We sell bare running gear to small builders of farm, inspection and transport robots, who add their own drives, battery and deck.
They ask for a small rubber track chassis that can be ordered ready to drive on.

1. Payload is 100 kg, including the customer's drives and battery. It stands on a deck, centred between the tracks, but its centre may lie up to 200 mm ahead of or behind the chassis's middle.
2. We supply no drives. Each track's driving wheel must accept 40 N m in both directions from a drive that the customer bolts on.
3. It travels at walking pace, about 1 m/s. It must turn on the spot on grass and soil with the full payload.
4. Stones and roots 15 mm high are common. Rolling over one should not lift the chassis by its full height.
5. Overall size is at most 1,250 mm long, 800 mm wide and 350 mm high. Keep 120 mm of ground clearance over the middle 300 mm between the tracks.
6. Two people must be able to lift it bare: 55 kg at most.
7. It must run on the endless rubber track that we already buy. This is 100 mm wide, with 54 pitches of 44 mm, a 5 mm carcass and 12 mm tread. Inside it has one central row of lugs, 16 mm high and 52 mm across at the root.
8. The user must be able to take up 1.5 % of track stretch with ordinary spanners, and to change a track without taking the frame apart.
9. It works outdoors in rain, mud and strong sun, from -10 to 40 °C, with no routine greasing.
10. We expect to sell 50 a year at a middle price. Processes and suppliers are open.

## Design

## What the ground and the drive ask for

I allow 51 kg for the chassis, so the loaded weight is 151 × 9.81 = 1,480 N, or about 740 N a side. As a hard case I let one wheel disc carry a whole side. Knocks count three times.

Turning on the spot sets the footprint. With 753 mm of track on the ground, tracks 530 mm apart and friction of 0.7, each track must pull 0.7 × 1,480 × 753 / (4 × 530) = 368 N. Rolling drag at 5 % adds 37 N. The thirteen-pocket sprocket has a pitch radius of 13 × 44 / 2π = 91 mm, so this takes 37 N m of the 40 available.

At 40 N m the tight run pulls 440 N more than the slack one. With 500 N set in the slack run, the tight one pulls 940 N. In reverse that is the top run, and the free idler sees it on both sides: 1,880 N. At 1 m/s the sprocket turns at 105 rpm.

## One beam between the wheel discs

| Choice | Taken | Alternative | Why it loses |
|---|---|---|---|
| Side frame | beam in the track's middle plane, a disc on each side | beam beside the track | 15 mm clear of the edge, it stands 50 + 15 + 10 = 75 mm off the load: 740 N × 75 mm = 56 N m of constant twist |
| Middle rollers | two pivoting bogies a side | fixed rollers | a 15 mm stone lifts the frame 15 mm |
| Driving wheel | raised at the rear | at ground level | its overhung axle would take 740 N of ground load as well as the track's pull |
| Tension screw | above the beam | inside it, on the axis | no offset, but the nuts are out of a spanner's reach |
| Wheels | turned | moulded | each shape needs its own tool, and the solid 22 mm rims would have to be redesigned with thin walls |

The discs stand 28 mm each side of the middle plane. The 52 mm lugs therefore run in a 56 mm channel, with 2 mm of play each way. The beam is 40 x 20 x 2 tube on edge. Carried only at the idler and the rear roller, with 740 N at mid-span, it sees 370 N × 343.5 mm = 127 N m at the front bogie pin. The drilled section has a modulus of 1,619 mm³, so the stress is 79 MPa.

The path along the track's cords is about 2,380 mm against the track's 2,376. About 2 mm of idler travel takes up the difference.

## Letting the rollers follow the ground

Each bogie pin passes through the beam and carries a rocker on each end. The inner and outer rockers swing separately, 10 degrees each way. With rollers 117 mm apart, one can rise 117 × sin 10° = 20 mm above its partner, and the pivot rises half of that. I fit no springs at walking pace.

Full swing also limits roller size: 98 mm discs on neighbouring bogies still pass 3 mm apart. A sideways knock sets the size of the roller axles. The shoulder of the bearing seat sees 740 N × 14 mm, and sliding at friction 0.7 adds 520 N at the ground, 66 mm below the axle. That is 44.7 N m, or 134 N m in a knock. A 12 mm seat, 169 mm³, would bend at 793 MPa. The seats are therefore 17 mm, or 482 mm³, and see 278 MPa.

The bogie pins take the same knock 117 mm above the ground. At the inner seal groove it is 3 × (740 × 18 + 520 × 117) = 222,500 N mm. An 18 mm pin, 15.5 mm thick in the groove, would see 608 MPa. The pins are 22 mm, and 19.5 mm in the groove: 222,500 / 728 = 306 MPa.

The rockers' stub axles have a 3 mm weld round a 22 mm collar, with a modulus of π × 22² × 2.1 / 4 = 798 mm³. The knock gives it 3 × (740 × 22 + 520 × 66) / 798 = 190 MPa, or about 200 with the direct push. A weld on S235 may carry 360 / (√3 × 0.8 × 1.25) = 208 MPa, and the 17 mm spigot in the plate backs it up. That leaves 4 % on a guessed knock, so the rocker plates must become S355, on which the weld may carry 470 / (√3 × 0.9 × 1.25) = 241 MPa. An axle through a hanger leans on two walls 18 mm apart. The nearer one takes 3 × (740 × 48 + 520 × 66) / 18 = 11,640 N, or 130 MPa on the 90 mm² of its 2 mm weld. A bogie pin's weld in the beam sees 16,060 N on 127 mm², or 126 MPa.

The pivots run on PTFE-lined bushes with a flange, which we have rolled to order in the 22 mm size, 800 a year. An O-ring in each bush mouth keeps mud out and grease in.

## A tensioner that also carries the idler

The idler touches the ground, so its slide is a beam as well as an adjuster. It is a 32 x 15 bar. Fully out, with 740 N on the idler 170 mm ahead of the beam's mouth, it sees 126 N m, or 49 MPa on 2,560 mm³. The sideways knock bends it across its 15 mm as well: 3 × 520 N × 170 mm / 1,200 mm³ = 221 MPa. With 3 × 49 MPa that makes 368 MPa at one corner, just past the 355 MPa at which S355 yields. The first lightening hole inside the beam, 35 mm behind its mouth, leaves 17 mm of the bar's height. With the bar's end as far support, side load alone gives 265 N m × 95 / 130 / 638 mm³ = 304 MPa there. Before release the bar must be cut from S460 plate, without that hole.

Two dog-point screws lift the bar into the tube's upper corners. This removes play whatever the tube's tolerance, and ground load passes into the beam rather than the M12 rod. The rod lies 42 mm above the axis, which costs a couple of 1,880 N × 42 mm = 79 N m. Travel is 17 mm in, to fit a track, and 23 mm out.

## Carrying the raised sprocket

The sprocket fills the middle plane, so the beam cannot reach its axle. A stub, post and arm in 3 mm wall tube go round its inboard side. The two runs load the axle with about 1,390 N. At the bearing shoulder, 30 mm from the middle plane, that gives 1,390 × 30 / 784 = 53 MPa in the 20 mm axle. The wheel's two bearings sit either side of the load.

The axle is fixed. A customer's chain wheel or hub drive replaces the blank cover. It centres in a 97 mm recess and takes six M6 inserts on a 70 mm circle: 40 / (6 × 0.035) = 190 N each. Two flats on the axle's tip hold a torque arm.

## Joining the two sides

Two crossmembers of the same tube lie flat on brackets, with four M8 screws at each end. With the whole payload at the middle of one, 981 N × 530 mm / 4 = 130 N m, or 97 MPa on 1,344 mm³. Welded sleeves stop the screws crushing the tube.

When the chassis slides sideways, each bracket tries to bend the beam's 2 mm side wall. A 6 mm plate over the beam's full height carries that moment to the top and bottom walls.

## Materials and processes for fifty a year

| Pieces | Material | Process | What it asks of the shape |
|---|---|---|---|
| Beam, hangers, carrier post, crossmembers, sprocket mount | S355 tube | sawn, jig drilled where needed, MIG welded | square cuts, one outside section |
| Joint brackets and plates, gib pads, tension lugs | S235 flat bar | sawn, drilled or tapped where needed | stock sections |
| Idler slide | S355 plate, to become S460 | laser cut, milled, drilled | only the guiding edges and keyway are milled |
| Rocker and sprocket ring plates | S235 plate, the rockers to become S355 | laser cut, drilled or countersunk | flat outlines |
| Stops, stub bulkhead | S355 plate | laser cut | flat outlines |
| Axles, pins, rod sockets, rocker sleeves | S355 | turned; sprocket axle's tip also milled | round, with weld shoulders where needed |
| Crossmember sleeves | S355 round tube | sawn | plain lengths |
| Wheels, caps, guide rings, covers | PA6 | turned; sprocket also milled | solid sections |
| Sprocket spacers | free-cutting steel | turned, zinc plated | equal lengths |

Welded steel is powder coated, with seats and threads masked. Bearings, bushes, O-rings, inserts, rods, fasteners and tracks are bought.

Bearing seats in nylon are 0.2 mm under size. At 75 °C in the sun the largest, 47 mm, loosens by 73 × 10⁻⁶ × 55 × 47 = 0.19 mm, which leaves little grip. The caps and the sprocket's cover therefore also clamp the outer rings, and a customer's drive flange must do the same.

## Getting the track on and off

1. Weld the frames, slides, rockers and crossmembers. Ream the rockers, then coat.
2. Screw the crossmembers down from above, then fit the slides and set their gib screws.
3. Fit the inner wheels and the sprockets without their outer rings.
4. Slide each track on from outboard, so that its lugs enter the open pockets.
5. Fit the outer wheels, guide rings, covers and steel rings, then tension the track.

To change a track, the user runs the idler in with the M12 nuts and removes the steel ring and guide ring. The slack track is then bent over the outer wheels. No cables or hoses are fitted.

## Check against the brief

The model that follows does not yet have the changes named under 1 and 4. The buyer's answer on stones holds up its release.

1. **Payload 100 kg:** met in the crossmembers: all of it on one gives 97 MPa, or 291 in a knock, and S355 yields at 355. A centre 200 mm off the middle comes at most about over one of them. It must be centred across: set over one track, it would put 1,230 N on that side. Five weak spots are to be tested. When one disc carries a whole side in a skid, a sideways knock of three times that brings a roller axle's seat to 278 MPa, an idler axle's to 222,500 / 785 = 283 MPa, a bogie pin to 306 MPa in its inner seal groove, and the idler slide, fully out, to 368 MPa at a corner, where it begins to yield. The slide must therefore become S460 without its first hole in the beam, and the rocker plates S355. The beam wall at a joint plate is estimated at 205 MPa when turning against a kerb.
2. **40 N m each side:** 190 N on each insert. The sprocket mount's worst corner is estimated at 150 MPa, to be tested. A chain's own pull comes on top, and must be worked out for the smallest chain wheel that we allow.
3. **Pace and turning:** 37 N m needed at friction 0.7. Above about 0.77 it can't turn on the spot, and misses the brief. To be tested on grass and soil; if they grip harder, the tracks must stand further apart, for which 80 mm of width is left.
4. **15 mm stones:** met at the bogies, which lift by half. Missed at the idler and the front and rear rollers, which do not pivot. The cure is a third bogie a side, so that every roller pivots, and an idler raised clear of the stones; this shortens the footprint, takes room in the beam that the slide now fills, and moves both crossmembers, whose brackets stand where the end bogies would pivot. Question to the buyer: must we build that, or may each end lift by the full 15 mm?
5. **Size:** met. Length is about 1,116 mm with the idler fully out, width 720 mm over the bogie pins and height 309 mm. Clearance is 137 mm over a 334 mm wide belly.
6. **Mass under 55 kg:** I allow 51 kg, and the pieces add up to about 50 kg. To be weighed.
7. **Stock track:** met, 54 pitches: its 2,376 mm fits the path with the idler 2 mm in, and its 52 mm lugs the 56 mm channel.
8. **Stretch and track change:** 23 mm of travel takes up 46 mm, or 1.9 %, which is enough. The gib screws stay as set before the wheels go on, because the 117 − 98 = 19 mm between the rollers leaves no swing for a key or spanner. At 2.5 N m the two press with 2 × 2.5 / (0.2 × 0.008) = 3,125 N, and at friction 0.2 above and below the slide drags by 1,250 N. With 2 × 500 N of track pull, the M12 nuts need 0.2 × 0.012 × 2,250 = 5.4 N m, which ordinary spanners give. A slide stiff with mud and rust is to be tested. For a track change, the customer's chain, torque arm and any wheel wider than the steel ring's 84 mm bore must come off first. Bending the track over the outer wheels is to be tested; if it won't go, the outer idlers must come off too.
9. **Weather and greasing:** sealed bearings and packed pivots need no routine grease. Their life in mud is to be tested. Nylon creeps in the heat, so how long seats and caps grip the bearings is still to be reckoned.
10. **Price:** not costed, which must be done before release. No piece that we make needs a mould.

Two more points stay open. The tensioner has no spring, so a stone caught in the track is not relieved: either the rod, idler and sprocket mount are shown to bear it, or a spring must be added. The crossmembers have no deck holes, so the customer must clamp or drill. Question to the buyer: which hole pattern should we drill?

design.py (build123d, millimetres) builds the pieces and their assembly, and ends with product, the parts list, where each made piece names the folder of its shop programs. Its other words: bodies: what moves as one, the first standing still; joins: how the copies of a body hold; joints: a tree, each at 0 in the pose drawn; stops: copies that meet at the end of a range; couples: gears, screws, belts and cables; followers: pushed along until they touch; rolls: how it runs on the floor; order: each copy with the way it comes from, and how far; show: about six seconds of the product at work; along: threaded on before the wire is fixed; carries: the load of its use; yearly: how many are made in a year; spec: the ratings, loads, sizes and flows of such a product; tools: tool points with their payload. Part 1 of 2:

FILE: design.py
"""Small rubber track chassis: a bare undercarriage, sold without drives."""

from itertools import product as every
from math import acos, atan2, cos, degrees, hypot, pi, radians, sin, tan, tau

from build123d import *


# ---- Layout: x across, y from idler to sprocket. Half widths count from a track's middle plane.
GAUGE = 530
AXIS_Z = 117  # beam, idler and bogie pivots
ROLLER_Z = 66
FRONT_ROLLER_Y, ROLLER_PITCH = 168, 117
REAR_ROLLER_Y = FRONT_ROLLER_Y + 5 * ROLLER_PITCH
BOGIE_YS = (FRONT_ROLLER_Y + 1.5 * ROLLER_PITCH, FRONT_ROLLER_Y + 3.5 * ROLLER_PITCH)
CARRIER_Y, CARRIER_Z = 474, 197
SPROCKET_Y, SPROCKET_Z = 867, 201
CROSS_YS = (220, 704)
LEAD_IN, SEAT_LEAD = 0.5, 0.3

# ---- Track, order size 100 x 44 x 54
TRACK_W, TRACK_PITCHES, CARCASS, CORD = 100, 54, 5, 3  # the cords' depth from the inner face
TREAD_H, TREAD_BASE, TREAD_TOP, TREAD_R, TREAD_END = 12, 24, 15, 5, 2
BLOCKS, BLOCK_PITCH, NOTCH_TOP, NOTCH_ROOT, NOTCH_DEPTH = 4, 26, 10, 2, 9
PIP_D, PIP_H = 2, 3  # the mould's vents leave a pip on each block
RIBS, RIB_PITCH, RIB_W, RIB_H = 5, 3.8, 2.6, 1
NICKS, NICK_PITCH, NICK_W, NICK_DEPTH = 24, 4, 1.6, 0.8  # they part the ribs into a fine grid
LUG_H, LUG_ROOT, LUG_TOP = 16, (29, 52), (12, 40)  # drive lugs, along and across
FIRST_ROW = 38  # from the last tread row on the top run to where that run meets the idler
SAG_R = 1500  # the top run sags onto the carrier roller

# ---- Side frame, rectangular tube 40 x 20 x 2 to EN 10219
TUBE_H, TUBE_W, TUBE_WALL, TUBE_R = 40, 20, 2, 4  # the wall
MOUNT_WALL = 3  # the sprocket's stub, post and arm, which carry the track's pull
BULKHEAD_T, BULKHEAD_AT, BULKHEAD_PLAY, BULKHEAD_VENT = 10, 8, 0.8, 3  # it stands inside the stub and keeps it square
BEAM_FROM, BEAM_TO = 147, 778
BEAM_TOP, BEAM_BOTTOM = AXIS_Z + TUBE_H / 2, AXIS_Z - TUBE_H / 2
PAST_AXLE = 18  # hangers and carrier posts end so far beyond their axle
HANGER_L = BEAM_BOTTOM - ROLLER_Z + PAST_AXLE
CARRIER_POST_L = CARRIER_Z - BEAM_TOP + PAST_AXLE
ARM_OFFSET, ARM_L = 51, 150  # the sprocket arm lies inboard of the wheel
ARM_FROM = BEAM_TO - TUBE_H
STUB_L = ARM_OFFSET
POST_L = SPROCKET_Z - TUBE_H / 2 - BEAM_TOP
BIG_HOLE, SMALL_HOLE, IDLER_HOLE, PIN_HOLE, WELD_PLAY = 25, 20.5, 24.5, 29, 0.1
BIG_COLLAR, SMALL_COLLAR, IDLER_COLLAR, PIN_COLLAR = 27, 22, 26, 31  # shoulders of at least 19 for a 6003 and 23.2 for a 6004
DRAIN_D, DRAIN_AT = 4, 6  # lets rain out of the carrier post

# ---- Crossmembers and their joints, M8 tightened to 15 N m
CROSS_L = 496  # its ends leave room for a spanner on the tensioner's nuts
JOINT_XS, JOINT_ACROSS = (179, 221), 20
JOINT_M, JOINT_HOLE, JOINT_SCREW_L = 8, 9, 40  # the screws' length, and the brackets' threads
BRACKET_L, BRACKET_BORE = 82, 25  # a lightening hole between the screws
JOINT_PLATE_T, JOINT_PLATE_L = 6, 50  # it takes the bracket's moment to the beam's top and bottom walls
CRUSH_D, CRUSH_HOLE, CRUSH_L = 12, 12.2, TUBE_W - TUBE_WALL  # sleeves keep the tube from crushing
CRUSH_SINK = 16  # chamfer for their weld, which is dressed flush

# ---- Tensioner, M12
SLIDE_H, SLIDE_T, SLIDE_TO, SLIDE_HEAD_R = 32, 15, 300, 24  # the ends in the beam and between the idlers
# Two gib screws lift the slide's rounded top edges into the tube's corners. That centres it without play in any stock tube,
# and the ground's load goes through them into the beam, not through the rod
SLIDE_TOP, SLIDE_EDGE, SLIDE_RELIEF = 17.8, 1, 3  # the top above the axis, its edges' radius, and their run-out at the lug
GIB_YS, GIB_M, GIB_L, GIB_HOLE, DOG_D, DOG_L = (204, 268), 8, 25, 9, 5.5, 4  # ISO 4028, set to 2.5 N m and locked
GIB_PAD_W, GIB_PAD_T, GIB_PAD_END = 16, 8, 10
GIB_PAD_FROM, GIB_PAD_L = GIB_YS[0] - GIB_PAD_END, GIB_YS[1] - GIB_YS[0] + 2 * GIB_PAD_END
KEYWAY_W, KEYWAY_DEPTH, KEYWAY_FROM, KEYWAY_R = DOG_D + 0.1, 3, 182, 16  # the dogs run in it
SLIDE_BOTTOM = SLIDE_TOP - SLIDE_H
LIGHTENING_D, LIGHTENING_YS = 15, (42, 67, 92, 205, 230, 255, 280)  # between the idlers and inside the beam
LIGHTENING_SPOTS = [(y, SLIDE_TOP - (SLIDE_H - KEYWAY_DEPTH) / 2) for y in LIGHTENING_YS]
SLIDE_IN, SLIDE_OUT = 17, 23  # 40 of travel: in to fit the track, out to take up its stretch
LUG_T, LUG_TOP_Z, ROD_Z = 15, 173, 159
SLIDE_LUG_Y = BEAM_FROM - SLIDE_IN - LUG_T
BEAM_LUG_Y = 183
ROD_M, ROD_L, ROD_HOLE, ROD_GRIP = 12, 175, 13, 13
SOCKET_D, SOCKET_L, SOCKET_THREAD, SOCKET_DRILL = 18, 25, 16, 20  # the rod's thread in its socket
ROD_TO = SLIDE_LUG_Y + LUG_T + SOCKET_L - ROD_GRIP + ROD_L

# ---- Bogies
ROCKER_SPAN, ROCKER_DROP = ROLLER_PITCH / 2, AXIS_Z - ROLLER_Z
ROCKER_T, ROCKER_FROM = 15, 61
ROCKER_TOP_R, ROCKER_END_R, CROTCH, CROTCH_ANGLE, ROCKER_FILLET = 19, 15, 31, 32, 8
SLEEVE_D, SLEEVE_FROM = 31, 19
BUSH_BORE, BUSH_D, BUSH_L, BUSH_FLANGE_D, BUSH_FLANGE_T = 22, 25, 17, 31, 1.5  # PTFE-lined flanged bush, rolled to order; the bore as pressed in
BUSH_GRIP, END_PLAY = 0.05, 0.5  # in its reamed seat, and at each flange
PIN_D = BUSH_BORE - 0.08
PIN_BOSS, PIN_SHOULDER = SLEEVE_FROM - BUSH_FLANGE_T - END_PLAY, ROCKER_FROM + ROCKER_T + BUSH_FLANGE_T + END_PLAY
PIN_END, PIN_M = 95, 14
# An O-ring in the mouth of each bush keeps water off the journal and the grease in; the room between the bushes is packed for life
SEAL_BORE, SEAL_CORD, SEAL_GROOVE_W, SEAL_IN = 19.5, 1.5, 2, 4
SEAL_AT = (PIN_BOSS + SEAL_IN, PIN_SHOULDER - SEAL_IN)
LAND_D, LAND_TO = 14.8, PIN_SHOULDER + 1.5  # centres the washer
STUB_SPIGOT = 17
SWING = 10  # degrees each way
STOP_T, FINGER_FROM, FINGER_TO = 10, 9, 30  # swing stop: the finger's flanks lean by the swing, and meet the pad flat
PAD_L, PAD_HALF, PAD_NOTCH = 44, 26.5, 24

# ---- Wheels. Sealed bearings (2RS) as bore, outside, width, outside of the inner ring
B6003, B6004, B6204 = (17, 35, 10, 23), (20, 42, 12, 27), (20, 47, 14, 28.6)
# Each roller and idler runs on a pair, which takes the lugs' side thrust. The nylon is cut after it has taken up its moisture, and
# grips the rings to 75 C and more. The spigot meets the rings NIP before the cap seats, so the screws clamp them on the shoulder
SEAT_GRIP, SHAFT_PLAY, SPIGOT_PLAY, NIP = 0.2, 0.01, 0.2, 0.3
DISC_FROM, DISC_W, DISC_EDGE, DISH = 28, 22, 2.5, 3
DISC_TO = DISC_FROM + DISC_W
PAIR, PAIR_TO = 2, 17  # the pair's front face, from the wheel's back
ROLLER_SEAT, IDLER_SEAT = PAIR_TO - PAIR * B6003[2], PAIR_TO - PAIR * B6004[2]
ROLLER_D, ROLLER_DISH_D = 98, 86  # the rollers of two bogies pass 3 apart at full swing
ROLLER_HUB_D, ROLLER_HUB, ROLLER_SHOULDER_D, ROLLER_LIP, ROLLER_LIP_D = 40, 6, 30, 2, 24
IDLER_D, IDLER_DISH_D = 200, 156
IDLER_HUB_D, IDLER_HUB, IDLER_SHOULDER_D = 54, 11, 37
CAP_D, CAP_T, CAP_EDGE, DOME_D, DOME_TOP_D, DOME_H, DOME_EDGE, DOME_WALL = 70, 7, 1.5, 40, 37, 10, 3, 3
CAP_PCD, CAP_SCREWS, CAP_M, CAP_HOLE, CAP_SCREW_L = 57, 3, 4, 4.5, 16
CAP_THREAD, CAP_DRILL = 11, 14
CAP_ROOM, IDLER_NUT_ROOM, ROLLER_NUT_ROOM = 27, [(27, 11), (36, 6)], [(27, 11), (30, 8)]  # the hollow over the nut
ROLLER_M, ROLLER_THREAD_L = 16, 10.5  # fine thread
WHEEL_M, WHEEL_THREAD_L = 20, 12  # fine thread of idler and sprocket axles
SEAT_SHORT = 2  # a seat ends inside its bearing, so that the nut clamps the ring

# ---- Sprocket. Its wall and the guide ring leave the lugs the same channel as the rollers do
TEETH, SPROCKET_D, SPROCKET_TO, SPROCKET_WALL = 13, 176, 38, 6
SPROCKET_FROM = -DISC_FROM - SPROCKET_WALL
SPROCKET_FLAT = 86.5
POCKET_R, POCKET_AT, POCKET_FLANK = 11, 79.5, 28
SPROCKET_HUB_D, GUIDE_D, GUIDE_PLAY = 132, 172, 0.4  # the guide ring sits on the hub, behind the steel ring
# The inboard bearing is the smaller, and passes freely through the other's seat. Two spacers of one length part their rings
SPROCKET_SEAT, SPROCKET_LIP, SPROCKET_LIP_D, BORE_RELIEF = -30, 2, 29, 0.4
SPACER_L, SPACER_D, SPACER_BORE, SPACER_COLLAR_D, SPACER_COLLAR_W = 26, 26, 20.2, 37, 3  # the collar centres it for the axle
OUTER_SPACER_D, OUTER_SPACER_BORE = 43, 38.5
SPACER_AT = SPROCKET_SEAT + B6004[2]
SPROCKET_NUT_AT = SPACER_AT + SPACER_L + B6204[2]
SPROCKET_RELIEF, SPROCKET_THREAD_TO = SPROCKET_NUT_AT - SEAT_SHORT, SPROCKET_NUT_AT + WHEEL_THREAD_L
TIP_D, TIP_TO = 16, 52
RING_D, RING_BORE, RING_T, RING_PCD, RING_CLOCK = 164, 84, 4, 118, 20
RING_M, RING_HOLE, RING_SINK, RING_SCREW_L, RING_THREAD, RING_DRILL = 4, 4.5, 9, 16, 14, 17  # lengths and depths
RING_AT = SPROCKET_TO + NIP  # it presses the cover's spigot on the bearing
COVER_D, COVER_T, COVER_HOLE = 96, 3, 17  # the rim under the ring
COVER_PILOT, COVER_TOP = RING_BORE - 1, COVER_T + RING_T - 1  # the cover's face stands in the ring's bore
# The cover is a blank. The flange of the buyer's chain wheel or hub drive takes its place, centred in the recess and
# held by six free M6 threads; a torque arm goes on the flats of the axle's tip
RECESS_D, RECESS_DEPTH, TIP_FLATS, TIP_FLAT_L = 97, 3.5, 12, 11
DRIVE_PCD, DRIVE_SCREWS, DRIVE_M, INSERT_D, INSERT_L, INSERT_DRILL = 70, 6, 6, 7, 12, 14

# ---- Standard parts
PITCH, FINE_PITCH = {4: 0.7, 8: 1.25, 12: 1.75, 14: 2}, {16: 1.5, 20: 1.5}
NUTS, THIN_NUTS = {12: (18, 10.8), 14: (21, 12.8)}, {8: (13, 4), 16: (24, 8), 20: (30, 10)}  # across flats, height
JOINT_WASHER, PIVOT_WASHER = (8.4, 16, 1.6), (15, 28, 2.5)  # bore, outside, thickness
UP = (Align.CENTER, Align.CENTER, Align.MIN)


def turned(profile):
    """A body of revolution about Z from (diameter, z) corners; a third number is the corner's radius."""
    with BuildPart() as body:
        with BuildSketch(Plane.XZ) as section:
            Polygon(*[(d / 2, z) for d, z, *_ in profile], align=None)
            for d, z, r in [corner for corner in profile if len(corner) == 3]:
                fillet(section.vertices().sort_by_distance((d / 2, z, 0))[0], r)
        revolve(axis=Axis.Z)
    return body.part


def sleeve_profile(bore, outside, length, lead=LEAD_IN):
    """A tube with a lead-in at both mouths."""
    return [(bore + 2 * lead, 0), (outside, 0), (outside, length), (bore + 2 * lead, length), (bore, length - lead), (bore, lead)]


def ring(bore, outside, height):
    return turned([(bore, 0), (outside, 0), (outside, height), (bore, height)])


def drill_point(d):
    return d / 2 / tan(radians(59))


def tapped_hole(m, thread, drill):
    """A blind tapped hole that goes down from z = 0."""
    core = m - PITCH[m]
    return turned([(0, 0), (m, 0), (m, -thread), (core, -thread), (core, -drill), (0, -drill - drill_point(core))])


# ---------------------------------------------------------------- track


def track_runs():
    """The track's inner face in (y, z): each wheel's centre and radius, and the angles at which the track meets and leaves it."""
    slope = atan2(SPROCKET_Z + SPROCKET_D / 2 - AXIS_Z - IDLER_D / 2, SPROCKET_Y)
    reach = SAG_R + ROLLER_D / 2
    wheels = [((0, AXIS_Z), IDLER_D / 2), ((REAR_ROLLER_Y, ROLLER_Z), ROLLER_D / 2), ((SPROCKET_Y, SPROCKET_Z), SPROCKET_D / 2),
              ((CARRIER_Y - reach * sin(slope), CARRIER_Z + reach * cos(slope)), -SAG_R)]
    leaves = [atan2(b[1] - a[1], b[0] - a[0]) - acos((ra - rb) / hypot(b[0] - a[0], b[1] - a[1]))
              for (a, ra), (b, rb) in zip(wheels, wheels[1:] + wheels[:1])]
    return [(Vector(c), r, meets, meets + (leave - meets) % tau - tau * (r < 0))
            for (c, r), meets, leave in zip(wheels, leaves[-1:] + leaves, leaves)]


def on_circle(centre, r, angle):
    return centre + Vector(cos(angle), sin(angle)) * r


def track_line(out):
    """The closed line that lies so far outside the inner face."""
    runs = track_runs()
    with BuildLine() as line:
        for (c, r, a, b), (c2, r2, a2, _) in zip(runs, runs[1:] + runs[:1]):
            ThreePointArc(*[on_circle(c, r + out, t) for t in (a, (a + b) / 2, b)])
            Line(on_circle(c, r + out, b), on_circle(c2, r2 + out, a2))
    return line.line


def track_spans():
    """Arcs and straights of the cord line in turn: length, centre, radius, first bearing, bearing gained per mm."""
    runs, spans = track_runs(), []
    for (c, r, a, b), (c2, r2, a2, _) in zip(runs, runs[1:] + runs[:1]):
        spans.append(((b - a) * (r + CORD), c, r, a, 1 / (r + CORD)))
        spans.append(((on_circle(c2, r2, a2) - on_circle(c, r, b)).length, c, r, b, 0))
    return spans


SPANS = track_spans()
TRACK_PITCH = sum(span[0] for span in SPANS) / TRACK_PITCHES


def track_place(pitches):
    """The place on the inner face so many pitches on from the first row, with its y pointing outward."""
    s = (pitches * TRACK_PITCH - FIRST_ROW) % (TRACK_PITCHES * TRACK_PITCH)
    for length, centre, r, angle, curve in SPANS:
        if s <= length:
            angle += s * curve
            point = on_circle(centre, r, angle) + Vector(-sin(angle), cos(angle)) * (0 if curve else s)
            return Location(point, (0, 0, degrees(angle) - 90))
        s -= length


def tread_row(pips):
    top, sunk = CARCASS + TREAD_H, 2
    base = TREAD_BASE + (TREAD_BASE - TREAD_TOP) * sunk / TREAD_H
    with BuildPart() as row:
        with BuildSketch() as bar:
            Polygon((-base / 2, CARCASS - sunk), (base / 2, CARCASS - sunk), (TREAD_TOP / 2, top), (-TREAD_TOP / 2, top), align=None)
            fillet(bar.vertices().group_by(Axis.Y)[-1], TREAD_R)
        extrude(amount=TRACK_W / 2, both=True)
        with BuildSketch(Plane.YZ):
            with GridLocations(0, BLOCK_PITCH, 1, BLOCKS - 1):
                Polygon((top - NOTCH_DEPTH, -NOTCH_ROOT / 2), (top, -NOTCH_TOP / 2), (top, NOTCH_TOP / 2), (top - NOTCH_DEPTH, NOTCH_ROOT / 2), align=None)
            Polygon((CARCASS + RIB_H, TRACK_W / 2), (top, TRACK_W / 2 - TREAD_END), (top, TRACK_W / 2), align=None)
            mirror(about=Plane.XZ)
        extrude(amount=base, both=True, mode=Mode.SUBTRACT)
        if pips:
            with BuildSketch(Plane.XZ.offset(-top)):
                with GridLocations(0, BLOCK_PITCH, 1, BLOCKS):
                    Circle(PIP_D / 2)
            extrude(amount=-PIP_H)
    return row.part


def fine_rib():
    top, sunk = CARCASS + RIB_H, RIB_H / 4
    with BuildPart() as rib:
        with BuildSketch():
            Polygon((-RIB_W / 2 - sunk, CARCASS - sunk), (RIB_W / 2 + sunk, CARCASS - sunk), (0, top), align=None)
        extrude(amount=TRACK_W / 2, both=True)
        with BuildSketch(Plane.YZ):
            with GridLocations(0, NICK_PITCH, 1, NICKS):
                Polygon((top - NICK_DEPTH, 0), (top + NICK_DEPTH, -NICK_W), (top + NICK_DEPTH, NICK_W), align=None)
        extrude(amount=RIB_W, both=True, mode=Mode.SUBTRACT)
    return rib.part


def drive_lug():
    sunk = 1
    with BuildPart() as lug:
        with BuildSketch(Plane.XZ.offset(-sunk)):
            Rectangle(*[root + (root - top) * sunk / LUG_H for root, top in zip(LUG_ROOT, LUG_TOP)])
        with BuildSketch(Plane.XZ.offset(LUG_H)):
            Rectangle(*LUG_TOP)
        loft(ruled=True)
    return lug.part


def make_track():
    # One body of rubber, without its cords and plies
    row, pressed_row, rib, lug, outer, inner = tread_row(True), tread_row(False), fine_rib(), drive_lug(), track_line(CARCASS), track_line(0)
    rows = [track_place(k) for k in range(TRACK_PITCHES)]
    ribs = [track_place(k + 0.5 + (n - (RIBS - 1) / 2) * RIB_PITCH / TRACK_PITCH) for k in range(TRACK_PITCHES) for n in range(RIBS)]
    with BuildPart() as track:
        with BuildSketch():
            make_face(outer.edges())
            make_face(inner.edges(), mode=Mode.SUBTRACT)
        extrude(amount=TRACK_W / 2, both=True)
        # The ground presses the pips flat
        add([at * (pressed_row if at.position.Y < CARCASS + TREAD_H + PIP_H else row) for at in rows] + [at * lug for at in rows])
        add([at * rib for at in ribs])
    return track.part


# ---------------------------------------------------------------- frame


def frame_tube(length, holes=(), wall=TUBE_WALL):
    """A length of tube along Z, with (diameter, z) holes through both wide faces."""
    with BuildPart() as tube:
        with BuildSketch():
            RectangleRounded(TUBE_W, TUBE_H, TUBE_R)
            RectangleRounded(TUBE_W - 2 * wall, TUBE_H - 2 * wall, TUBE_R - wall, mode=Mode.SUBTRACT)
        extrude(amount=length)
        for d, z in holes:
            with Locations(Location((TUBE_W / 2, 0, z), (0, 90, 0))):
                Hole(d / 2)
    return tube.part


BEAM_HOLES = [(PIN_HOLE, y - BEAM_FROM) for y in BOGIE_YS]
HANGER_HOLES = [(SMALL_HOLE, HANGER_L - PAST_AXLE)]
CARRIER_POST_HOLES = [(SMALL_HOLE, CARRIER_POST_L - PAST_AXLE), (DRAIN_D, DRAIN_AT)]
ARM_HOLES = [(BIG_HOLE, SPROCKET_Y - ARM_FROM)]


def make_side_beam():
    """Its +Y face is the bottom, where the gib screws come in and the tube's seam is laid."""
    tube = frame_tube(BEAM_TO - BEAM_FROM, BEAM_HOLES)
    with BuildPart() as beam:
        add(tube)
        with Locations(*[Location((0, TUBE_H / 2, y - BEAM_FROM), (-90, 0, 0)) for y in GIB_YS]):
            Hole(GIB_HOLE / 2, TUBE_H / 2)
    return beam.part


def make_roller_hanger():
    return frame_tube(HANGER_L, HANGER_HOLES)


def make_carrier_post():
    return frame_tube(CARRIER_POST_L, CARRIER_POST_HOLES)


def make_sprocket_stub():
    return frame_tube(STUB_L, wall=MOUNT_WALL)


def make_sprocket_post():
    return frame_tube(POST_L, wall=MOUNT_WALL)


def make_sprocket_arm():
    return frame_tube(ARM_L, ARM_HOLES, MOUNT_WALL)


def make_stub_bulkhead():
    with BuildPart() as bulkhead:
        with BuildSketch() as plan:
            Rectangle(*[side - 2 * MOUNT_WALL - BULKHEAD_PLAY for side in (TUBE_W, TUBE_H)])
            chamfer(plan.vertices(), BULKHEAD_VENT)
        extrude(amount=BULKHEAD_T)
    return bulkhead.part


CROSS_HOLES = [(y * JOINT_ACROSS / 2, CROSS_L / 2 + side * x) for side, x, y in every((-1, 1), JOINT_XS, (-1, 1))]
BRACKET_HOLES = [(y * JOINT_ACROSS / 2, (GAUGE - TUBE_W) / 2 - JOINT_PLATE_T - x) for x, y in every(JOINT_XS, (-1, 1))]
BRACKET_BORE_AT = sum(z for _, z in BRACKET_HOLES) / len(BRACKET_HOLES)


def make_crossmember():
    """Its +X face is the top; the sleeves go in through the larger holes below."""
    tube = frame_tube(CROSS_L)
    with BuildPart() as member:
        add(tube)
        with Locations(*[Location((TUBE_W / 2, y, z), (0, 90, 0)) for y, z in CROSS_HOLES]):
            Hole(JOINT_HOLE / 2, TUBE_W / 2)
        with Locations(*[Location((-TUBE_W / 2, y, z), (0, -90, 0)) for y, z in CROSS_HOLES]):
            CounterSinkHole(CRUSH_HOLE / 2, CRUSH_SINK / 2, TUBE_W / 2, counter_sink_angle=90)
    return member.part


def make_crush_sleeve():
    with BuildPart() as sleeve:
        Cylinder(CRUSH_D / 2, CRUSH_L, align=UP)
        Hole(JOINT_HOLE / 2)
    return sleeve.part


def make_joint_bracket():
    with BuildPart() as bracket:
        with BuildSketch():
            RectangleRounded(TUBE_W, TUBE_H, 1)
        extrude(amount=BRACKET_L)
        with BuildSketch(Plane.YZ):
            with Locations(*BRACKET_HOLES):
                Circle(JOINT_M / 2)
            with Locations((0, BRACKET_BORE_AT)):
                Circle(BRACKET_BORE / 2)
        extrude(amount=TUBE_W, both=True, mode=Mode.SUBTRACT)
    return bracket.part


def make_joint_plate():
    with BuildPart() as plate:
        Box(JOINT_PLATE_T, JOINT_PLATE_L, TUBE_H, align=UP)
    return plate.part


def make_gib_pad():
    with BuildPart() as pad:
        Box(GIB_PAD_W, GIB_PAD_T, GIB_PAD_L, align=UP)
        with Locations(*[Location((0, GIB_PAD_T / 2, y - GIB_PAD_FROM), (-90, 0, 0)) for y in GIB_YS]):
            Hole(GIB_M / 2)
    return pad.part


def make_tension_lug():
    with BuildPart() as lug:
        Box(TUBE_W, LUG_T, LUG_TOP_Z - BEAM_TOP, align=UP)
        with Locations(Plane.XZ.offset(-LUG_T / 2).shift_origin((0, LUG_T / 2, ROD_Z - BEAM_TOP))):
            Hole(ROD_HOLE / 2)
    return lug.part


def make_stop_pad():
    with BuildPart() as pad:
        with BuildSketch() as plan:
            Rectangle(2 * PAD_HALF, PAD_L)
            with GridLocations(2 * PAD_HALF, 0, 2, 1):
                Rectangle(2 * (PAD_HALF - PIN_BOSS + 1), PAD_NOTCH, mode=Mode.SUBTRACT)
            fillet(plan.vertices(), 1)
        extrude(amount=STOP_T)
    return pad.part


# ---------------------------------------------------------------- axles: (diameter, z) from the inside to the tip


def relief(m, pitch):
    """Diameter and width of the groove in which a thread runs out."""
    return m - 1.5 * pitch, 2 * pitch


def thread_profile(m, pitch, start, tip):
    root, wide = relief(m, pitch)
    return [(root, start), (root, start + wide), (m, start + wide), (m, tip - (m - root) / 2), (root, tip)]


def shoulder(d, z):
    return [(d, z - LEAD_IN), (d - 2 * LEAD_IN, z)]


def bearing_end(shoulder_d, start, bearing, m, thread_l):
    """Shoulder, seat for a pair, relief, and a thread of about the seat's size, so that the nut bears on the face of the ring."""
    bore, _, width, _ = bearing
    shaft, face = bore - SHAFT_PLAY, start + PAIR * width
    return [*shoulder(shoulder_d, start), (shaft, start), (shaft, face - SEAT_SHORT),
            *thread_profile(min(m, shaft), FINE_PITCH[m], face - SEAT_SHORT, face + thread_l), (0, face + thread_l)]


def both_ends(collar_d, through_d, stop, end):
    """An axle that goes through its hole up to a collar at z = -stop."""
    return [(d, -z) for d, z in reversed(end(collar_d))] + [(collar_d, -stop), (through_d, -stop)] + end(through_d)


def roller_end(shoulder_d, start=DISC_FROM + ROLLER_SEAT):
    return bearing_end(shoulder_d, start, B6003, ROLLER_M, ROLLER_THREAD_L)


def idler_end(shoulder_d):
    return bearing_end(shoulder_d, DISC_FROM + IDLER_SEAT, B6004, WHEEL_M, WHEEL_THREAD_L)


def pin_end(shoulder_d):
    """The nut clamps the washer on the journal's end, and leaves the rocker free."""
    return [*shoulder(shoulder_d, PIN_BOSS), (PIN_D, PIN_BOSS), (PIN_D, PIN_SHOULDER - SEAT_LEAD), (PIN_D - 2 * SEAT_LEAD, PIN_SHOULDER),
            (LAND_D, PIN_SHOULDER), (LAND_D, LAND_TO), *thread_profile(PIN_M, PITCH[PIN_M], LAND_TO, PIN_END), (0, PIN_END)]


STUB_SEAT = ROCKER_FROM - DISC_TO + ROLLER_SEAT
ROLLER_AXLE = both_ends(SMALL_COLLAR, SMALL_HOLE - WELD_PLAY, TUBE_W / 2, roller_end)
IDLER_AXLE = both_ends(IDLER_COLLAR, IDLER_HOLE - 2 * WELD_PLAY, SLIDE_T / 2, idler_end)
BOGIE_PIN = both_ends(PIN_COLLAR, PIN_HOLE - WELD_PLAY, TUBE_W / 2, pin_end)
STUB_END, ARM_END = STUB_SPIGOT - 2 * WELD_PLAY, BIG_HOLE - WELD_PLAY
STUB_AXLE = [(0, -ROCKER_T), (STUB_END - 2 * LEAD_IN, -ROCKER_T), (STUB_END, LEAD_IN - ROCKER_T), (STUB_END, 0),
             (SMALL_COLLAR, 0), *roller_end(SMALL_COLLAR, STUB_SEAT)]
ARM_IN, ARM_OUT = -ARM_OFFSET - TUBE_W / 2, -ARM_OFFSET + TUBE_W / 2
BIG_SHAFT = B6204[0] - SHAFT_PLAY
SPROCKET_AXLE = [(0, ARM_IN), (ARM_END - 2 * LEAD_IN, ARM_IN), (ARM_END, ARM_IN + LEAD_IN), (ARM_END, ARM_OUT), (BIG_COLLAR, ARM_OUT),
                 *shoulder(BIG_COLLAR, SPROCKET_SEAT), (BIG_SHAFT, SPROCKET_SEAT), (BIG_SHAFT, SPROCKET_RELIEF),
                 *thread_profile(BIG_SHAFT, FINE_PITCH[WHEEL_M], SPROCKET_RELIEF, SPROCKET_THREAD_TO),
                 (TIP_D, SPROCKET_THREAD_TO), (TIP_D, TIP_TO - 2 * LEAD_IN), (TIP_D - 4 * LEAD_IN, TIP_TO), (0, TIP_TO)]


def make_roller_axle():
    return turned(ROLLER_AXLE)


def make_idler_axle():
    return turned(IDLER_AXLE)


def make_bogie_pin():
    blank, groove = turned(BOGIE_PIN), ring(SEAL_BORE, BUSH_D, SEAL_GROOVE_W)
    with BuildPart() as pin:
        add(blank)
        with Locations(*[(0, 0, end * z - SEAL_GROOVE_W / 2) for end, z in every((-1, 1), SEAL_AT)]):
            add(groove, mode=Mode.SUBTRACT)
    return pin.part


def make_stub_axle():
    return turned(STUB_AXLE)


def make_sprocket_axle():
    blank = turned(SPROCKET_AXLE)
    with BuildPart() as axle:
        add(blank)
        with BuildSketch(Plane.XY.offset(TIP_TO)):
            with GridLocations(0, TIP_FLATS + TIP_D, 1, 2):
                Rectangle(TIP_D, TIP_D)
        extrude(amount=-TIP_FLAT_L, mode=Mode.SUBTRACT)
    return axle.part


def make_bearing_spacer():
    tube, collar = turned(sleeve_profile(SPACER_BORE, SPACER_D, SPACER_L)), ring(SPACER_BORE, SPACER_COLLAR_D, SPACER_COLLAR_W)
    with BuildPart() as spacer:
        add(tube)
        with Locations((0, 0, (SPACER_L - SPACER_COLLAR_W) / 2)):
            add(collar)
    return spacer.part


def make_outer_spacer():
    return turned(sleeve_profile(OUTER_SPACER_BORE, OUTER_SPACER_D, SPACER_L, SEAT_LEAD))


# ---------------------------------------------------------------- tensioner and bogies


def slide_blank():
    """The idler's axis is the origin; X runs into the beam."""
    with BuildPart() as blank:
        with BuildSketch() as plan:
            Circle(SLIDE_HEAD_R)
            with Locations((0, SLIDE_TOP)):
                Rectangle(SLIDE_TO, SLIDE_H, align=(Align.MIN, Align.MAX))
            with Locations((SLIDE_LUG_Y, 0)):
                Rectangle(LUG_T, LUG_TOP_Z - AXIS_Z, align=(Align.MIN, Align.MIN))
            chamfer(plan.vertices().group_by(Axis.X)[-1], 3)
            fillet(plan.vertices().group_by(Axis.Y)[-1], 2)
            fillet(plan.vertices().filter_by(lambda v: SLIDE_BOTTOM - 0.01 < v.Y < SLIDE_TOP + 0.01 and 0 < v.X < SLIDE_LUG_Y + 1), 2)
            with Locations((SLIDE_LUG_Y + LUG_T + SLIDE_RELIEF, SLIDE_TOP)):
                Circle(SLIDE_RELIEF, mode=Mode.SUBTRACT)
            Circle(IDLER_HOLE / 2, mode=Mode.SUBTRACT)
        extrude(amount=SLIDE_T)
    return blank.part


def make_idler_slide():
    blank = slide_blank()
    with BuildPart() as slide:
        add(blank)
        fillet(slide.edges().filter_by(Axis.X).filter_by(lambda e: abs(e.center().Y - SLIDE_TOP) < 0.01 and e.center().X > BEAM_FROM), SLIDE_EDGE)
        with BuildSketch(Plane.XY.offset(SLIDE_T / 2)):
            with Locations(((KEYWAY_FROM + SLIDE_TO) / 2, SLIDE_BOTTOM + KEYWAY_DEPTH - KEYWAY_R)):
                SlotCenterToCenter(SLIDE_TO - KEYWAY_FROM, 2 * KEYWAY_R)
        extrude(amount=KEYWAY_W / 2, both=True, mode=Mode.SUBTRACT)
        with Locations(*LIGHTENING_SPOTS):
            Hole(LIGHTENING_D / 2)
    return slide.part


ROD_SOCKET = [(0, 0), (SOCKET_D - 2 * LEAD_IN, 0), (SOCKET_D, LEAD_IN), (SOCKET_D, SOCKET_L - LEAD_IN), (SOCKET_D - 2 * LEAD_IN, SOCKET_L), (0, SOCKET_L)]


def make_rod_socket():
    blank, hole = turned(ROD_SOCKET), tapped_hole(ROD_M, SOCKET_THREAD, SOCKET_DRILL)
    with BuildPart() as socket:
        add(blank)
        with Locations((0, 0, SOCKET_L)):
            add(hole, mode=Mode.SUBTRACT)
    return socket.part


def make_rocker_plate():
    """The pivot is the origin, and +Z faces away from the beam."""
    end = Vector(ROCKER_SPAN, -ROCKER_DROP)
    back = atan2(end.Y, end.X) + acos((ROCKER_TOP_R - ROCKER_END_R) / end.length)
    under = (ROCKER_SPAN - ROCKER_END_R / 2, -CROTCH - (ROCKER_SPAN - ROCKER_END_R / 2) * tan(radians(CROTCH_ANGLE)))
    with BuildPart() as plate:
        with BuildSketch() as plan:
            Polygon((0, 0), (0, -CROTCH), under, on_circle(end, ROCKER_END_R, back), on_circle(Vector(), ROCKER_TOP_R, back), align=None)
            with Locations(end):
                Circle(ROCKER_END_R)
            mirror(about=Plane.YZ)
            Circle(ROCKER_TOP_R)
            fillet(plan.vertices().filter_by(lambda v: abs(v.X) < under[0] and v.Y < -CROTCH / 2), ROCKER_FILLET)
            with Locations(end, (-end.X, end.Y)):
                Circle(STUB_SPIGOT / 2, mode=Mode.SUBTRACT)
        extrude(amount=ROCKER_T)
        with Locations((0, 0, ROCKER_T)):
            CounterSinkHole(BUSH_D / 2, BUSH_D / 2 + LEAD_IN, counter_sink_angle=90)
    return plate.part


def make_rocker_sleeve():
    return turned(sleeve_profile(BUSH_D, SLEEVE_D, ROCKER_FROM - SLEEVE_FROM))


def make_stop_finger():
    """It sits on the sleeve, whose axis is the origin."""
    flank = [((PAD_NOTCH / 2 - down * sin(radians(SWING))) / cos(radians(SWING)), -down) for down in (FINGER_TO, FINGER_FROM)]
    with BuildPart() as finger:
        with BuildSketch() as plan:
            Polygon(*flank, *[(-x, y) for x, y in reversed(flank)], align=None)
            Circle(SLEEVE_D / 2, mode=Mode.SUBTRACT)
            fillet(plan.vertices().group_by(Axis.Y)[0], 1)
        extrude(amount=STOP_T)
    return finger.part


# ---------------------------------------------------------------- wheels: z = 0 is the back face

FLOOR = DISC_W - DISH  # the face onto which a cap is drawn
CAP_AT = FLOOR + NIP


def rim(d, dish_d, seat_d):
    """Tread, dished front and the mouth of the bearing seat."""
    return [(d, 0, DISC_EDGE), (d, DISC_W, DISC_EDGE), (dish_d, DISC_W), (dish_d - DISH, FLOOR), (seat_d + 2 * LEAD_IN, FLOOR), (seat_d, FLOOR - 2 * LEAD_IN)]


def hub(bore, d, height):
    """The cone on the back, which makes room for the second bearing."""
    return [(bore, -height), (d, -height), (d + 2 * height, 0)]


SMALL_SEAT, MIDDLE_SEAT, BIG_SEAT = (bearing[1] - SEAT_GRIP for bearing in (B6003, B6004, B6204))
ROLLER = [*hub(ROLLER_LIP_D, ROLLER_HUB_D, ROLLER_HUB), *rim(ROLLER_D, ROLLER_DISH_D, SMALL_SEAT), (SMALL_SEAT, ROLLER_SEAT),
          (ROLLER_SHOULDER_D, ROLLER_SEAT), (ROLLER_SHOULDER_D, ROLLER_LIP - ROLLER_HUB), (ROLLER_LIP_D, ROLLER_LIP - ROLLER_HUB)]
IDLER = [*hub(IDLER_SHOULDER_D, IDLER_HUB_D, IDLER_HUB), *rim(IDLER_D, IDLER_DISH_D, MIDDLE_SEAT), (MIDDLE_SEAT, IDLER_SEAT), (IDLER_SHOULDER_D, IDLER_SEAT)]


def wheel(profile):
    blank, hole = turned(profile), tapped_hole(CAP_M, CAP_THREAD, CAP_DRILL)
    with BuildPart() as disc:
        add(blank)
        with Locations((0, 0, FLOOR)), PolarLocations(CAP_PCD / 2, CAP_SCREWS):
            add(hole, mode=Mode.SUBTRACT)
    return disc.part


def make_roller():
    return wheel(ROLLER)


def make_idler():
    return wheel(IDLER)


def cap_profile(seat_d, bore, nut_room=()):
    """z = 0 is the flange's underside; the spigot bears on the outer ring of the front bearing."""
    low, spigot, top = PAIR_TO - CAP_AT, seat_d - SPIGOT_PLAY, CAP_T + DOME_H
    return [(0, top - DOME_WALL), (CAP_ROOM, top - DOME_WALL), *nut_room, (bore, low),
            (spigot - 2 * SEAT_LEAD, low), (spigot, low + SEAT_LEAD), (spigot, 0), (CAP_D, 0), (CAP_D, CAP_T, CAP_EDGE),
            (DOME_D, CAP_T), (DOME_TOP_D, top, DOME_EDGE), (0, top)]


ROLLER_CAP = cap_profile(SMALL_SEAT, ROLLER_SHOULDER_D, ROLLER_NUT_ROOM)
IDLER_CAP = cap_profile(MIDDLE_SEAT, IDLER_SHOULDER_D, IDLER_NUT_ROOM)


def cap(profile):
    blank = turned(profile)
    with BuildPart() as lid:
        add(blank)
        with PolarLocations(CAP_PCD / 2, CAP_SCREWS):
            Hole(CAP_HOLE / 2)
    return lid.part


def make_roller_cap():
    return cap(ROLLER_CAP)


def make_idler_cap():
    return cap(IDLER_CAP)


COVER_AT, RECESS_AT, BIG_SHOULDER_D = RING_AT - COVER_T, SPROCKET_TO - RECESS_DEPTH, 41
MOUTH_D, SPACER_ROOM_D = B6204[1] + BORE_RELIEF, OUTER_SPACER_D + BORE_RELIEF
SPROCKET_BORE = [(RECESS_D, SPROCKET_TO), (RECESS_D, RECESS_AT), (MOUTH_D + 2 * LEAD_IN, RECESS_AT), (MOUTH_D, RECESS_AT - LEAD_IN),
                 (MOUTH_D, SPROCKET_NUT_AT + 2), (BIG_SEAT, SPROCKET_NUT_AT + 1), (BIG_SEAT, SPACER_AT + SPACER_L - 1), (SPACER_ROOM_D, SPACER_AT + SPACER_L - 3),
                 (SPACER_ROOM_D, SPACER_AT - 0.5), (MIDDLE_SEAT, SPACER_AT - 2), (MIDDLE_SEAT, SPROCKET_SEAT), (IDLER_SHOULDER_D, SPROCKET_SEAT),
                 (IDLER_SHOULDER_D, SPROCKET_FROM + SPROCKET_LIP), (SPROCKET_LIP_D, SPROCKET_FROM + SPROCKET_LIP), (SPROCKET_LIP_D, SPROCKET_FROM)]
SPROCKET_OUTSIDE = [(SPROCKET_D, SPROCKET_FROM), (SPROCKET_D, DISC_FROM), (SPROCKET_HUB_D, DISC_FROM),
                    (SPROCKET_HUB_D, SPROCKET_TO - LEAD_IN), (SPROCKET_HUB_D - 2 * LEAD_IN, SPROCKET_TO)]
GUIDE_BORE, GUIDE_T = SPROCKET_HUB_D + GUIDE_PLAY, SPROCKET_TO - DISC_FROM
GUIDE_RING = [(GUIDE_BORE + 2 * LEAD_IN, 0), (GUIDE_D, 0, DISC_EDGE), (GUIDE_D, GUIDE_T), (GUIDE_BORE, GUIDE_T), (GUIDE_BORE, LEAD_IN)]
COVER_LOW, COVER_SPIGOT = SPROCKET_NUT_AT - COVER_AT, BIG_SEAT - SPIGOT_PLAY
SPROCKET_COVER = [(COVER_HOLE, 0), (BIG_SHOULDER_D, 0), (BIG_SHOULDER_D, COVER_LOW),
                  (COVER_SPIGOT - 2 * LEAD_IN, COVER_LOW), (COVER_SPIGOT, COVER_LOW + LEAD_IN), (COVER_SPIGOT, 0),
                  (COVER_D, 0), (COVER_D, COVER_T), (COVER_PILOT, COVER_T),
                  (COVER_PILOT, COVER_TOP - LEAD_IN), (COVER_PILOT - 2 * LEAD_IN, COVER_TOP), (COVER_HOLE, COVER_TOP)]


def pocket_flank(to):
    """The ends of the +Y flank of the pocket that lies on X."""
    a = radians(POCKET_FLANK)
    root = (POCKET_AT - POCKET_R * sin(a), POCKET_R * cos(a))
    return root, (to, root[1] + (to - root[0]) * tan(a))


def make_sprocket():
    """z = 0 is the track's middle plane. A pocket lies on X."""
    blank, hole = turned(SPROCKET_OUTSIDE + SPROCKET_BORE), tapped_hole(RING_M, RING_THREAD, RING_DRILL)
    insert_hole = turned([(0, 0), (INSERT_D, 0), (INSERT_D, -INSERT_DRILL), (0, -INSERT_DRILL - drill_point(INSERT_D))])
    root, mouth = pocket_flank(SPROCKET_D / 2)
    with BuildPart() as sprocket:
        add(blank)
        with BuildSketch():
            RegularPolygon(SPROCKET_FLAT, TEETH, major_radius=False, rotation=180 / TEETH)
        extrude(amount=SPROCKET_TO, both=True, mode=Mode.INTERSECT)
        with BuildSketch():
            with PolarLocations(POCKET_AT, TEETH):
                Circle(POCKET_R)
            with PolarLocations(0, TEETH):
                Polygon((root[0], -root[1]), (mouth[0], -mouth[1]), mouth, root, align=None)
        extrude(amount=DISC_FROM, both=True, mode=Mode.SUBTRACT)
        with Locations((0, 0, SPROCKET_TO)), PolarLocations(RING_PCD / 2, TEETH, RING_CLOCK):
            add(hole, mode=Mode.SUBTRACT)
        with Locations((0, 0, RECESS_AT)), PolarLocations(DRIVE_PCD / 2, DRIVE_SCREWS):
            add(insert_hole, mode=Mode.SUBTRACT)
    return sprocket.part


def make_guide_ring():
    return turned(GUIDE_RING)


def make_sprocket_cover():
    return turned(SPROCKET_COVER)


def make_sprocket_ring():
    with BuildPart() as ring:
        Cylinder(RING_D / 2, RING_T, align=UP)
        Hole(RING_BORE / 2)
        with Locations((0, 0, RING_T)), PolarLocations(RING_PCD / 2, TEETH, RING_CLOCK):
            CounterSinkHole(RING_HOLE / 2, RING_SINK / 2, counter_sink_angle=90)
    return ring.part


# ---------------------------------------------------------------- bought parts


def bearing_rings(bearing):
    # Balls, cage and seals are left out
    bore, outside, width, split = bearing
    return ring(bore, split, width), ring(split + 0.2, outside, width)


def flanged_bush():
    end = BUSH_L - BUSH_FLANGE_T
    return turned([(BUSH_BORE, -BUSH_FLANGE_T, BUSH_FLANGE_T), (BUSH_FLANGE_D, -BUSH_FLANGE_T), (BUSH_FLANGE_D, 0), (BUSH_D + BUSH_GRIP, 0),
                   (BUSH_D + BUSH_GRIP, end), (BUSH_BORE + 2 * SEAT_LEAD, end), (BUSH_BORE, end - 2 * SEAT_LEAD)])


def o_ring(bore, cord):
    with BuildPart() as body:
        Torus((bore + cord) / 2, cord / 2)
    return body.part


def nut(m, sizes=NUTS):
    flats, high = sizes[m]
    corners = flats / cos(pi / 6)
    edge = (corners - flats) / 2 * 0.8
    bevel = turned([(m, 0), (flats, 0), (corners, edge), (corners, high - edge), (flats, high), (m, high)])
    with BuildPart() as body:
        with BuildSketch():
            RegularPolygon(flats / 2, 6, major_radius=False)
        extrude(amount=high)
        add(bevel, mode=Mode.INTERSECT)
    return body.part


def screw(m, length, head, key, deep):
    """head: (diameter, z) corners from the shank up; key: the hexagon socket across flats."""
    blank = turned([(0, -length), (0.85 * m, -length), (m, 0.075 * m - length), *head, (0, head[-1][1])])
    with BuildPart() as body:
        add(blank)
        with BuildSketch(Plane.XY.offset(head[-1][1])):
            RegularPolygon(key / 2, 6, major_radius=False)
        extrude(amount=-deep, mode=Mode.SUBTRACT)
    return body.part


def dog_screw():
    blank = turned([(0, -GIB_L), (DOG_D, -GIB_L), (DOG_D, DOG_L - GIB_L), (GIB_M, DOG_L + 1 - GIB_L), (GIB_M, 0), (0, 0)])
    with BuildPart() as body:
        add(blank)
        with BuildSketch():
            RegularPolygon(GIB_M / 4, 6, major_radius=False)
        extrude(amount=-5, mode=Mode.SUBTRACT)
    return body.part


def threaded_rod():
    return turned([(0, -ROD_L), (0.9 * ROD_M, -ROD_L), (ROD_M, 0.05 * ROD_M - ROD_L), (ROD_M, 0), (0, 0)])


# ---------------------------------------------------------------- places

SIDES = {"left": -1, "right": 1}
HALVES = {"inner": -1, "outer": 1}
BOGIES = dict(zip(("front", "rear"), BOGIE_YS))
STATIONS = {"front": (FRONT_ROLLER_Y, ROLLER_Z), "rear": (REAR_ROLLER_Y, ROLLER_Z), "carrier": (CARRIER_Y, CARRIER_Z)}
TURNED = {"left inner idler": 108, "right outer idler": 92, "left inner front roller": 160, "right outer front roller": 134,
          "left inner rear roller": 80, "right outer rear roller": 171, "left inner carrier roller": 109, "right outer carrier roller": 139}


def across(side, out, y, z, way=1, turn=0):
    """A place so far outboard of a track's middle plane, with Z pointing outboard (way 1) or inboard (-1), and X turned up from +y."""
    return Plane((side * (GAUGE / 2 + out), y, z), (0, cos(radians(turn)), sin(radians(turn))), (side * way, 0, 0)).location


def along(side, y, z, out=0, way=1):
    """A place with Z along +y (way 1) or -y, and X across."""
    return Plane((side * (GAUGE / 2 + out), y, z), (1, 0, 0), (0, way, 0)).location


def upright(side, y, z, out=0, way=1):
    return Plane((side * (GAUGE / 2 + out), y, z), (1, 0, 0), (0, 0, way)).location


def on_edge(side, out, y, way=1):
    """A place at the beam's height for a plate that stands on edge: Y up, Z pointing outboard (way 1) or inboard (-1)."""
    return across(side, out, y, AXIS_Z, way, 0 if side * way > 0 else 180)


ROCKERS = {f"{s} {h} {b} rocker": (SIDES[s], HALVES[h], BOGIES[b]) for s, h, b in every(SIDES, HALVES, BOGIES)}
# Each wheel: its side, the body that carries it, and the place of its back face
IDLERS = {(name := f"{s} {h} idler"): (s, f"{s} slide", across(SIDES[s], HALVES[h] * DISC_FROM, 0, AXIS_Z, HALVES[h], TURNED.get(name, 90)))
          for s, h in every(SIDES, HALVES)}
FIXED_ROLLERS = {(name := f"{s} {h} {k} roller"): (s, "frame", across(SIDES[s], HALVES[h] * DISC_FROM, *STATIONS[k], HALVES[h], TURNED.get(name, 90)))
                 for s, h, k in every(SIDES, HALVES, STATIONS)}
BOGIE_ROLLERS = {f"{name} roller {n + 1}": (name.split()[0], name, across(side, half * DISC_TO, y + end * ROCKER_SPAN, ROLLER_Z, -half, 90))
                 for name, (side, half, y) in ROCKERS.items() for n, end in enumerate((-1, 1))}
ROLLERS = FIXED_ROLLERS | BOGIE_ROLLERS
ROLLER_PLACES, IDLER_PLACES = [w[2] for w in ROLLERS.values()], [w[2] for w in IDLERS.values()]
# The sprocket stands with a pocket round the lug that lies furthest to the rear
LAST_LUG = max((track_place(k).position for k in range(TRACK_PITCHES)), key=lambda p: p.X)
SPROCKET_TURN = degrees(atan2(LAST_LUG.Y - SPROCKET_Z, LAST_LUG.X - SPROCKET_Y))
SPROCKET_PLACES = [across(side, 0, SPROCKET_Y, SPROCKET_Z, 1, SPROCKET_TURN) for side in SIDES.values()]
JOINT_SPOTS = [(side * x, y + end * JOINT_ACROSS / 2) for y, side, x, end in every(CROSS_YS, (-1, 1), JOINT_XS, (-1, 1))]
CROSS_TOP = BEAM_TOP + TUBE_W
GIB_END_Z = AXIS_Z + SLIDE_BOTTOM + KEYWAY_DEPTH - GIB_L

if __name__ == "__main__":
    sides = list(SIDES.values())
    track, side_beam, crossmember, crush_sleeve = make_track(), make_side_beam(), make_crossmember(), make_crush_sleeve()
    roller_hanger, carrier_post, joint_bracket = make_roller_hanger(), make_carrier_post(), make_joint_bracket()
    sprocket_stub, sprocket_post, sprocket_arm, sprocket_axle = make_sprocket_stub(), make_sprocket_post(), make_sprocket_arm(), make_sprocket_axle()
    roller_axle, idler_axle, bogie_pin, stub_axle = make_roller_axle(), make_idler_axle(), make_bogie_pin(), make_stub_axle()
    idler_slide, rod_socket, tension_lug = make_idler_slide(), make_rod_socket(), make_tension_lug()
    rocker_plate, rocker_sleeve, stop_finger, stop_pad = make_rocker_plate(), make_rocker_sleeve(), make_stop_finger(), make_stop_pad()
    roller, roller_cap, idler, idler_cap = make_roller(), make_roller_cap(), make_idler(), make_idler_cap()
    sprocket, sprocket_ring, sprocket_cover, bearing_spacer = make_sprocket(), make_sprocket_ring(), make_sprocket_cover(), make_bearing_spacer()
    stub_bulkhead, joint_plate, gib_pad = make_stub_bulkhead(), make_joint_plate(), make_gib_pad()
    outer_spacer, guide_ring = make_outer_spacer(), make_guide_ring()
    (small_inner, small_outer), (middle_inner, middle_outer), (big_inner, big_outer) = (bearing_rings(b) for b in (B6003, B6004, B6204))
    bush, pivot_washer, seal, rod = flanged_bush(), ring(*PIVOT_WASHER), o_ring(SEAL_BORE, SEAL_CORD), threaded_rod()
    roller_nut, wheel_nut, gib_nut = (nut(m, THIN_NUTS) for m in (ROLLER_M, WHEEL_M, GIB_M))
    pivot_nut, rod_nut, gib_screw = nut(PIN_M), nut(ROD_M), dog_screw()
    insert = turned([(DRIVE_M, -INSERT_L), (INSERT_D, -INSERT_L), (INSERT_D, 0), (DRIVE_M, 0)])  # at its hole's size, without the knurl that bites into the nylon
    joint_washer = ring(*JOINT_WASHER)
    joint_screw = screw(JOINT_M, JOINT_SCREW_L, [(8, 0), (13, 0), (13, 7.2), (11.6, 8)], 6, 4.4)

    cap_screw = screw(CAP_M, CAP_SCREW_L, [(4, 0), (7.6, 0), (7.6, 0.4), (6.6, 1.2), (5, 1.9), (3.2, 2.2)], 2.5, 1.3)
    ring_screw = screw(RING_M, RING_SCREW_L, [(4, -2.48), (8.96, 0)], 2.5, 1.8)
    small_bearings = [p * Pos(0, 0, ROLLER_SEAT + k * B6003[2]) for p in ROLLER_PLACES for k in range(PAIR)]
    middle_bearings = [p * Pos(0, 0, IDLER_SEAT + k * B6004[2]) for p in IDLER_PLACES for k in range(PAIR)] + [p * Pos(0, 0, SPROCKET_SEAT) for p in SPROCKET_PLACES]

    assembly = Compound(children=[
        *[along(s, BEAM_FROM, AXIS_Z) * side_beam for s in sides],  # Side beam
        *[upright(s, y, BEAM_BOTTOM, way=-1) * roller_hanger for s in sides for y in (FRONT_ROLLER_Y, REAR_ROLLER_Y)],  # Roller hanger
        *[upright(s, CARRIER_Y, BEAM_TOP) * carrier_post for s in sides],  # Carrier post
        *[across(s, 0, y, z) * roller_axle for s in sides for y, z in STATIONS.values()],  # Roller axle
        *[across(s, 0, y, AXIS_Z) * bogie_pin for s in sides for y in BOGIE_YS],  # Bogie pin
        *[upright(s, y, BEAM_BOTTOM - STOP_T) * stop_pad for s in sides for y in BOGIE_YS],  # Stop pad
        *[along(s, GIB_PAD_FROM, BEAM_BOTTOM - GIB_PAD_T / 2) * gib_pad for s in sides],  # Gib pad
        *[upright(s, y, BEAM_BOTTOM, -(TUBE_W + JOINT_PLATE_T) / 2) * joint_plate for s in sides for y in CROSS_YS],  # Joint plate
        *[across(s, -TUBE_W / 2 - JOINT_PLATE_T, y, BEAM_TOP - TUBE_W / 2, -1, 90) * joint_bracket for s in sides for y in CROSS_YS],  # Joint bracket
        *[upright(s, BEAM_LUG_Y + LUG_T / 2, BEAM_TOP) * tension_lug for s in sides],  # Tension lug
        *[across(s, TUBE_W / 2, ARM_FROM + TUBE_H / 2, BEAM_TOP + TUBE_W / 2, -1, 90) * sprocket_stub for s in sides],  # Sprocket stub
        *[across(s, TUBE_W / 2 - BULKHEAD_AT, ARM_FROM + TUBE_H / 2, BEAM_TOP + (TUBE_W - BULKHEAD_PLAY) / 2, -1, 90) * stub_bulkhead for s in sides],  # Stub bulkhead
        *[upright(s, ARM_FROM + TUBE_H / 2, BEAM_TOP, -ARM_OFFSET) * sprocket_post for s in sides],  # Sprocket post
        *[along(s, ARM_FROM, SPROCKET_Z, -ARM_OFFSET) * sprocket_arm for s in sides],  # Sprocket arm
        *[across(s, 0, SPROCKET_Y, SPROCKET_Z) * sprocket_axle for s in sides],  # Sprocket axle
        *[Plane((-CROSS_L / 2, y, BEAM_TOP + TUBE_W / 2), (0, 0, 1), (1, 0, 0)).location * crossmember for y in CROSS_YS],  # Crossmember
        *[Pos(x, y, BEAM_TOP) * crush_sleeve for x, y in JOINT_SPOTS],  # Crush sleeve
        *[Pos(x, y, CROSS_TOP) * joint_washer for x, y in JOINT_SPOTS],  # Joint washer
        *[Pos(x, y, CROSS_TOP + JOINT_WASHER[2]) * joint_screw for x, y in JOINT_SPOTS],  # Joint screw, thread lock
        *[on_edge(s, -s * SLIDE_T / 2, 0, s) * idler_slide for s in sides],  # Idler slide
        *[across(s, 0, 0, AXIS_Z) * idler_axle for s in sides],  # Idler axle
        *[along(s, SLIDE_LUG_Y + LUG_T, ROD_Z) * rod_socket for s in sides],  # Rod socket
        *[along(s, ROD_TO, ROD_Z) * rod for s in sides],  # Tension rod, thread lock
        *[along(s, BEAM_LUG_Y, ROD_Z, way=-1) * rod_nut for s in sides],  # Adjusting nut
        *[along(s, BEAM_LUG_Y + LUG_T + k * NUTS[ROD_M][1], ROD_Z) * Rot(0, 0, 20 * k) * rod_nut for s in sides for k in (0, 1)],  # Lock nut
        *[upright(s, y, GIB_END_Z, way=-1) * gib_screw for s in sides for y in GIB_YS],  # Gib screw
        *[upright(s, y, BEAM_BOTTOM - GIB_PAD_T, way=-1) * gib_nut for s in sides for y in GIB_YS],  # Gib nut
        *[on_edge(s, h * ROCKER_FROM, y, h) * rocker_plate for s, h, y in ROCKERS.values()],  # Rocker plate
        *[across(s, h * SLEEVE_FROM, y, AXIS_Z, h) * rocker_sleeve for s, h, y in ROCKERS.values()],  # Rocker sleeve
        *[on_edge(s, h * SLEEVE_FROM, y, h) * stop_finger for s, h, y in ROCKERS.values()],  # Stop finger
        *[w[2] * Pos(0, 0, DISC_TO - ROCKER_FROM) * stub_axle for w in BOGIE_ROLLERS.values()],  # Stub axle
        *[across(s, h * out, y, AXIS_Z, h * way) * bush for s, h, y in ROCKERS.values() for out, way in ((SLEEVE_FROM, 1), (ROCKER_FROM + ROCKER_T, -1))],  # Pivot bush
        *[across(s, h * out, y, AXIS_Z) * seal for s, h, y in ROCKERS.values() for out in SEAL_AT],  # Pivot seal
        *[across(s, h * PIN_SHOULDER, y, AXIS_Z, h) * pivot_washer for s, h, y in ROCKERS.values()],  # Pivot washer
        *[across(s, h * (PIN_SHOULDER + PIVOT_WASHER[2]), y, AXIS_Z, h) * pivot_nut for s, h, y in ROCKERS.values()],  # Pivot nut, thread lock
        *[p * roller for p in ROLLER_PLACES],  # Roller
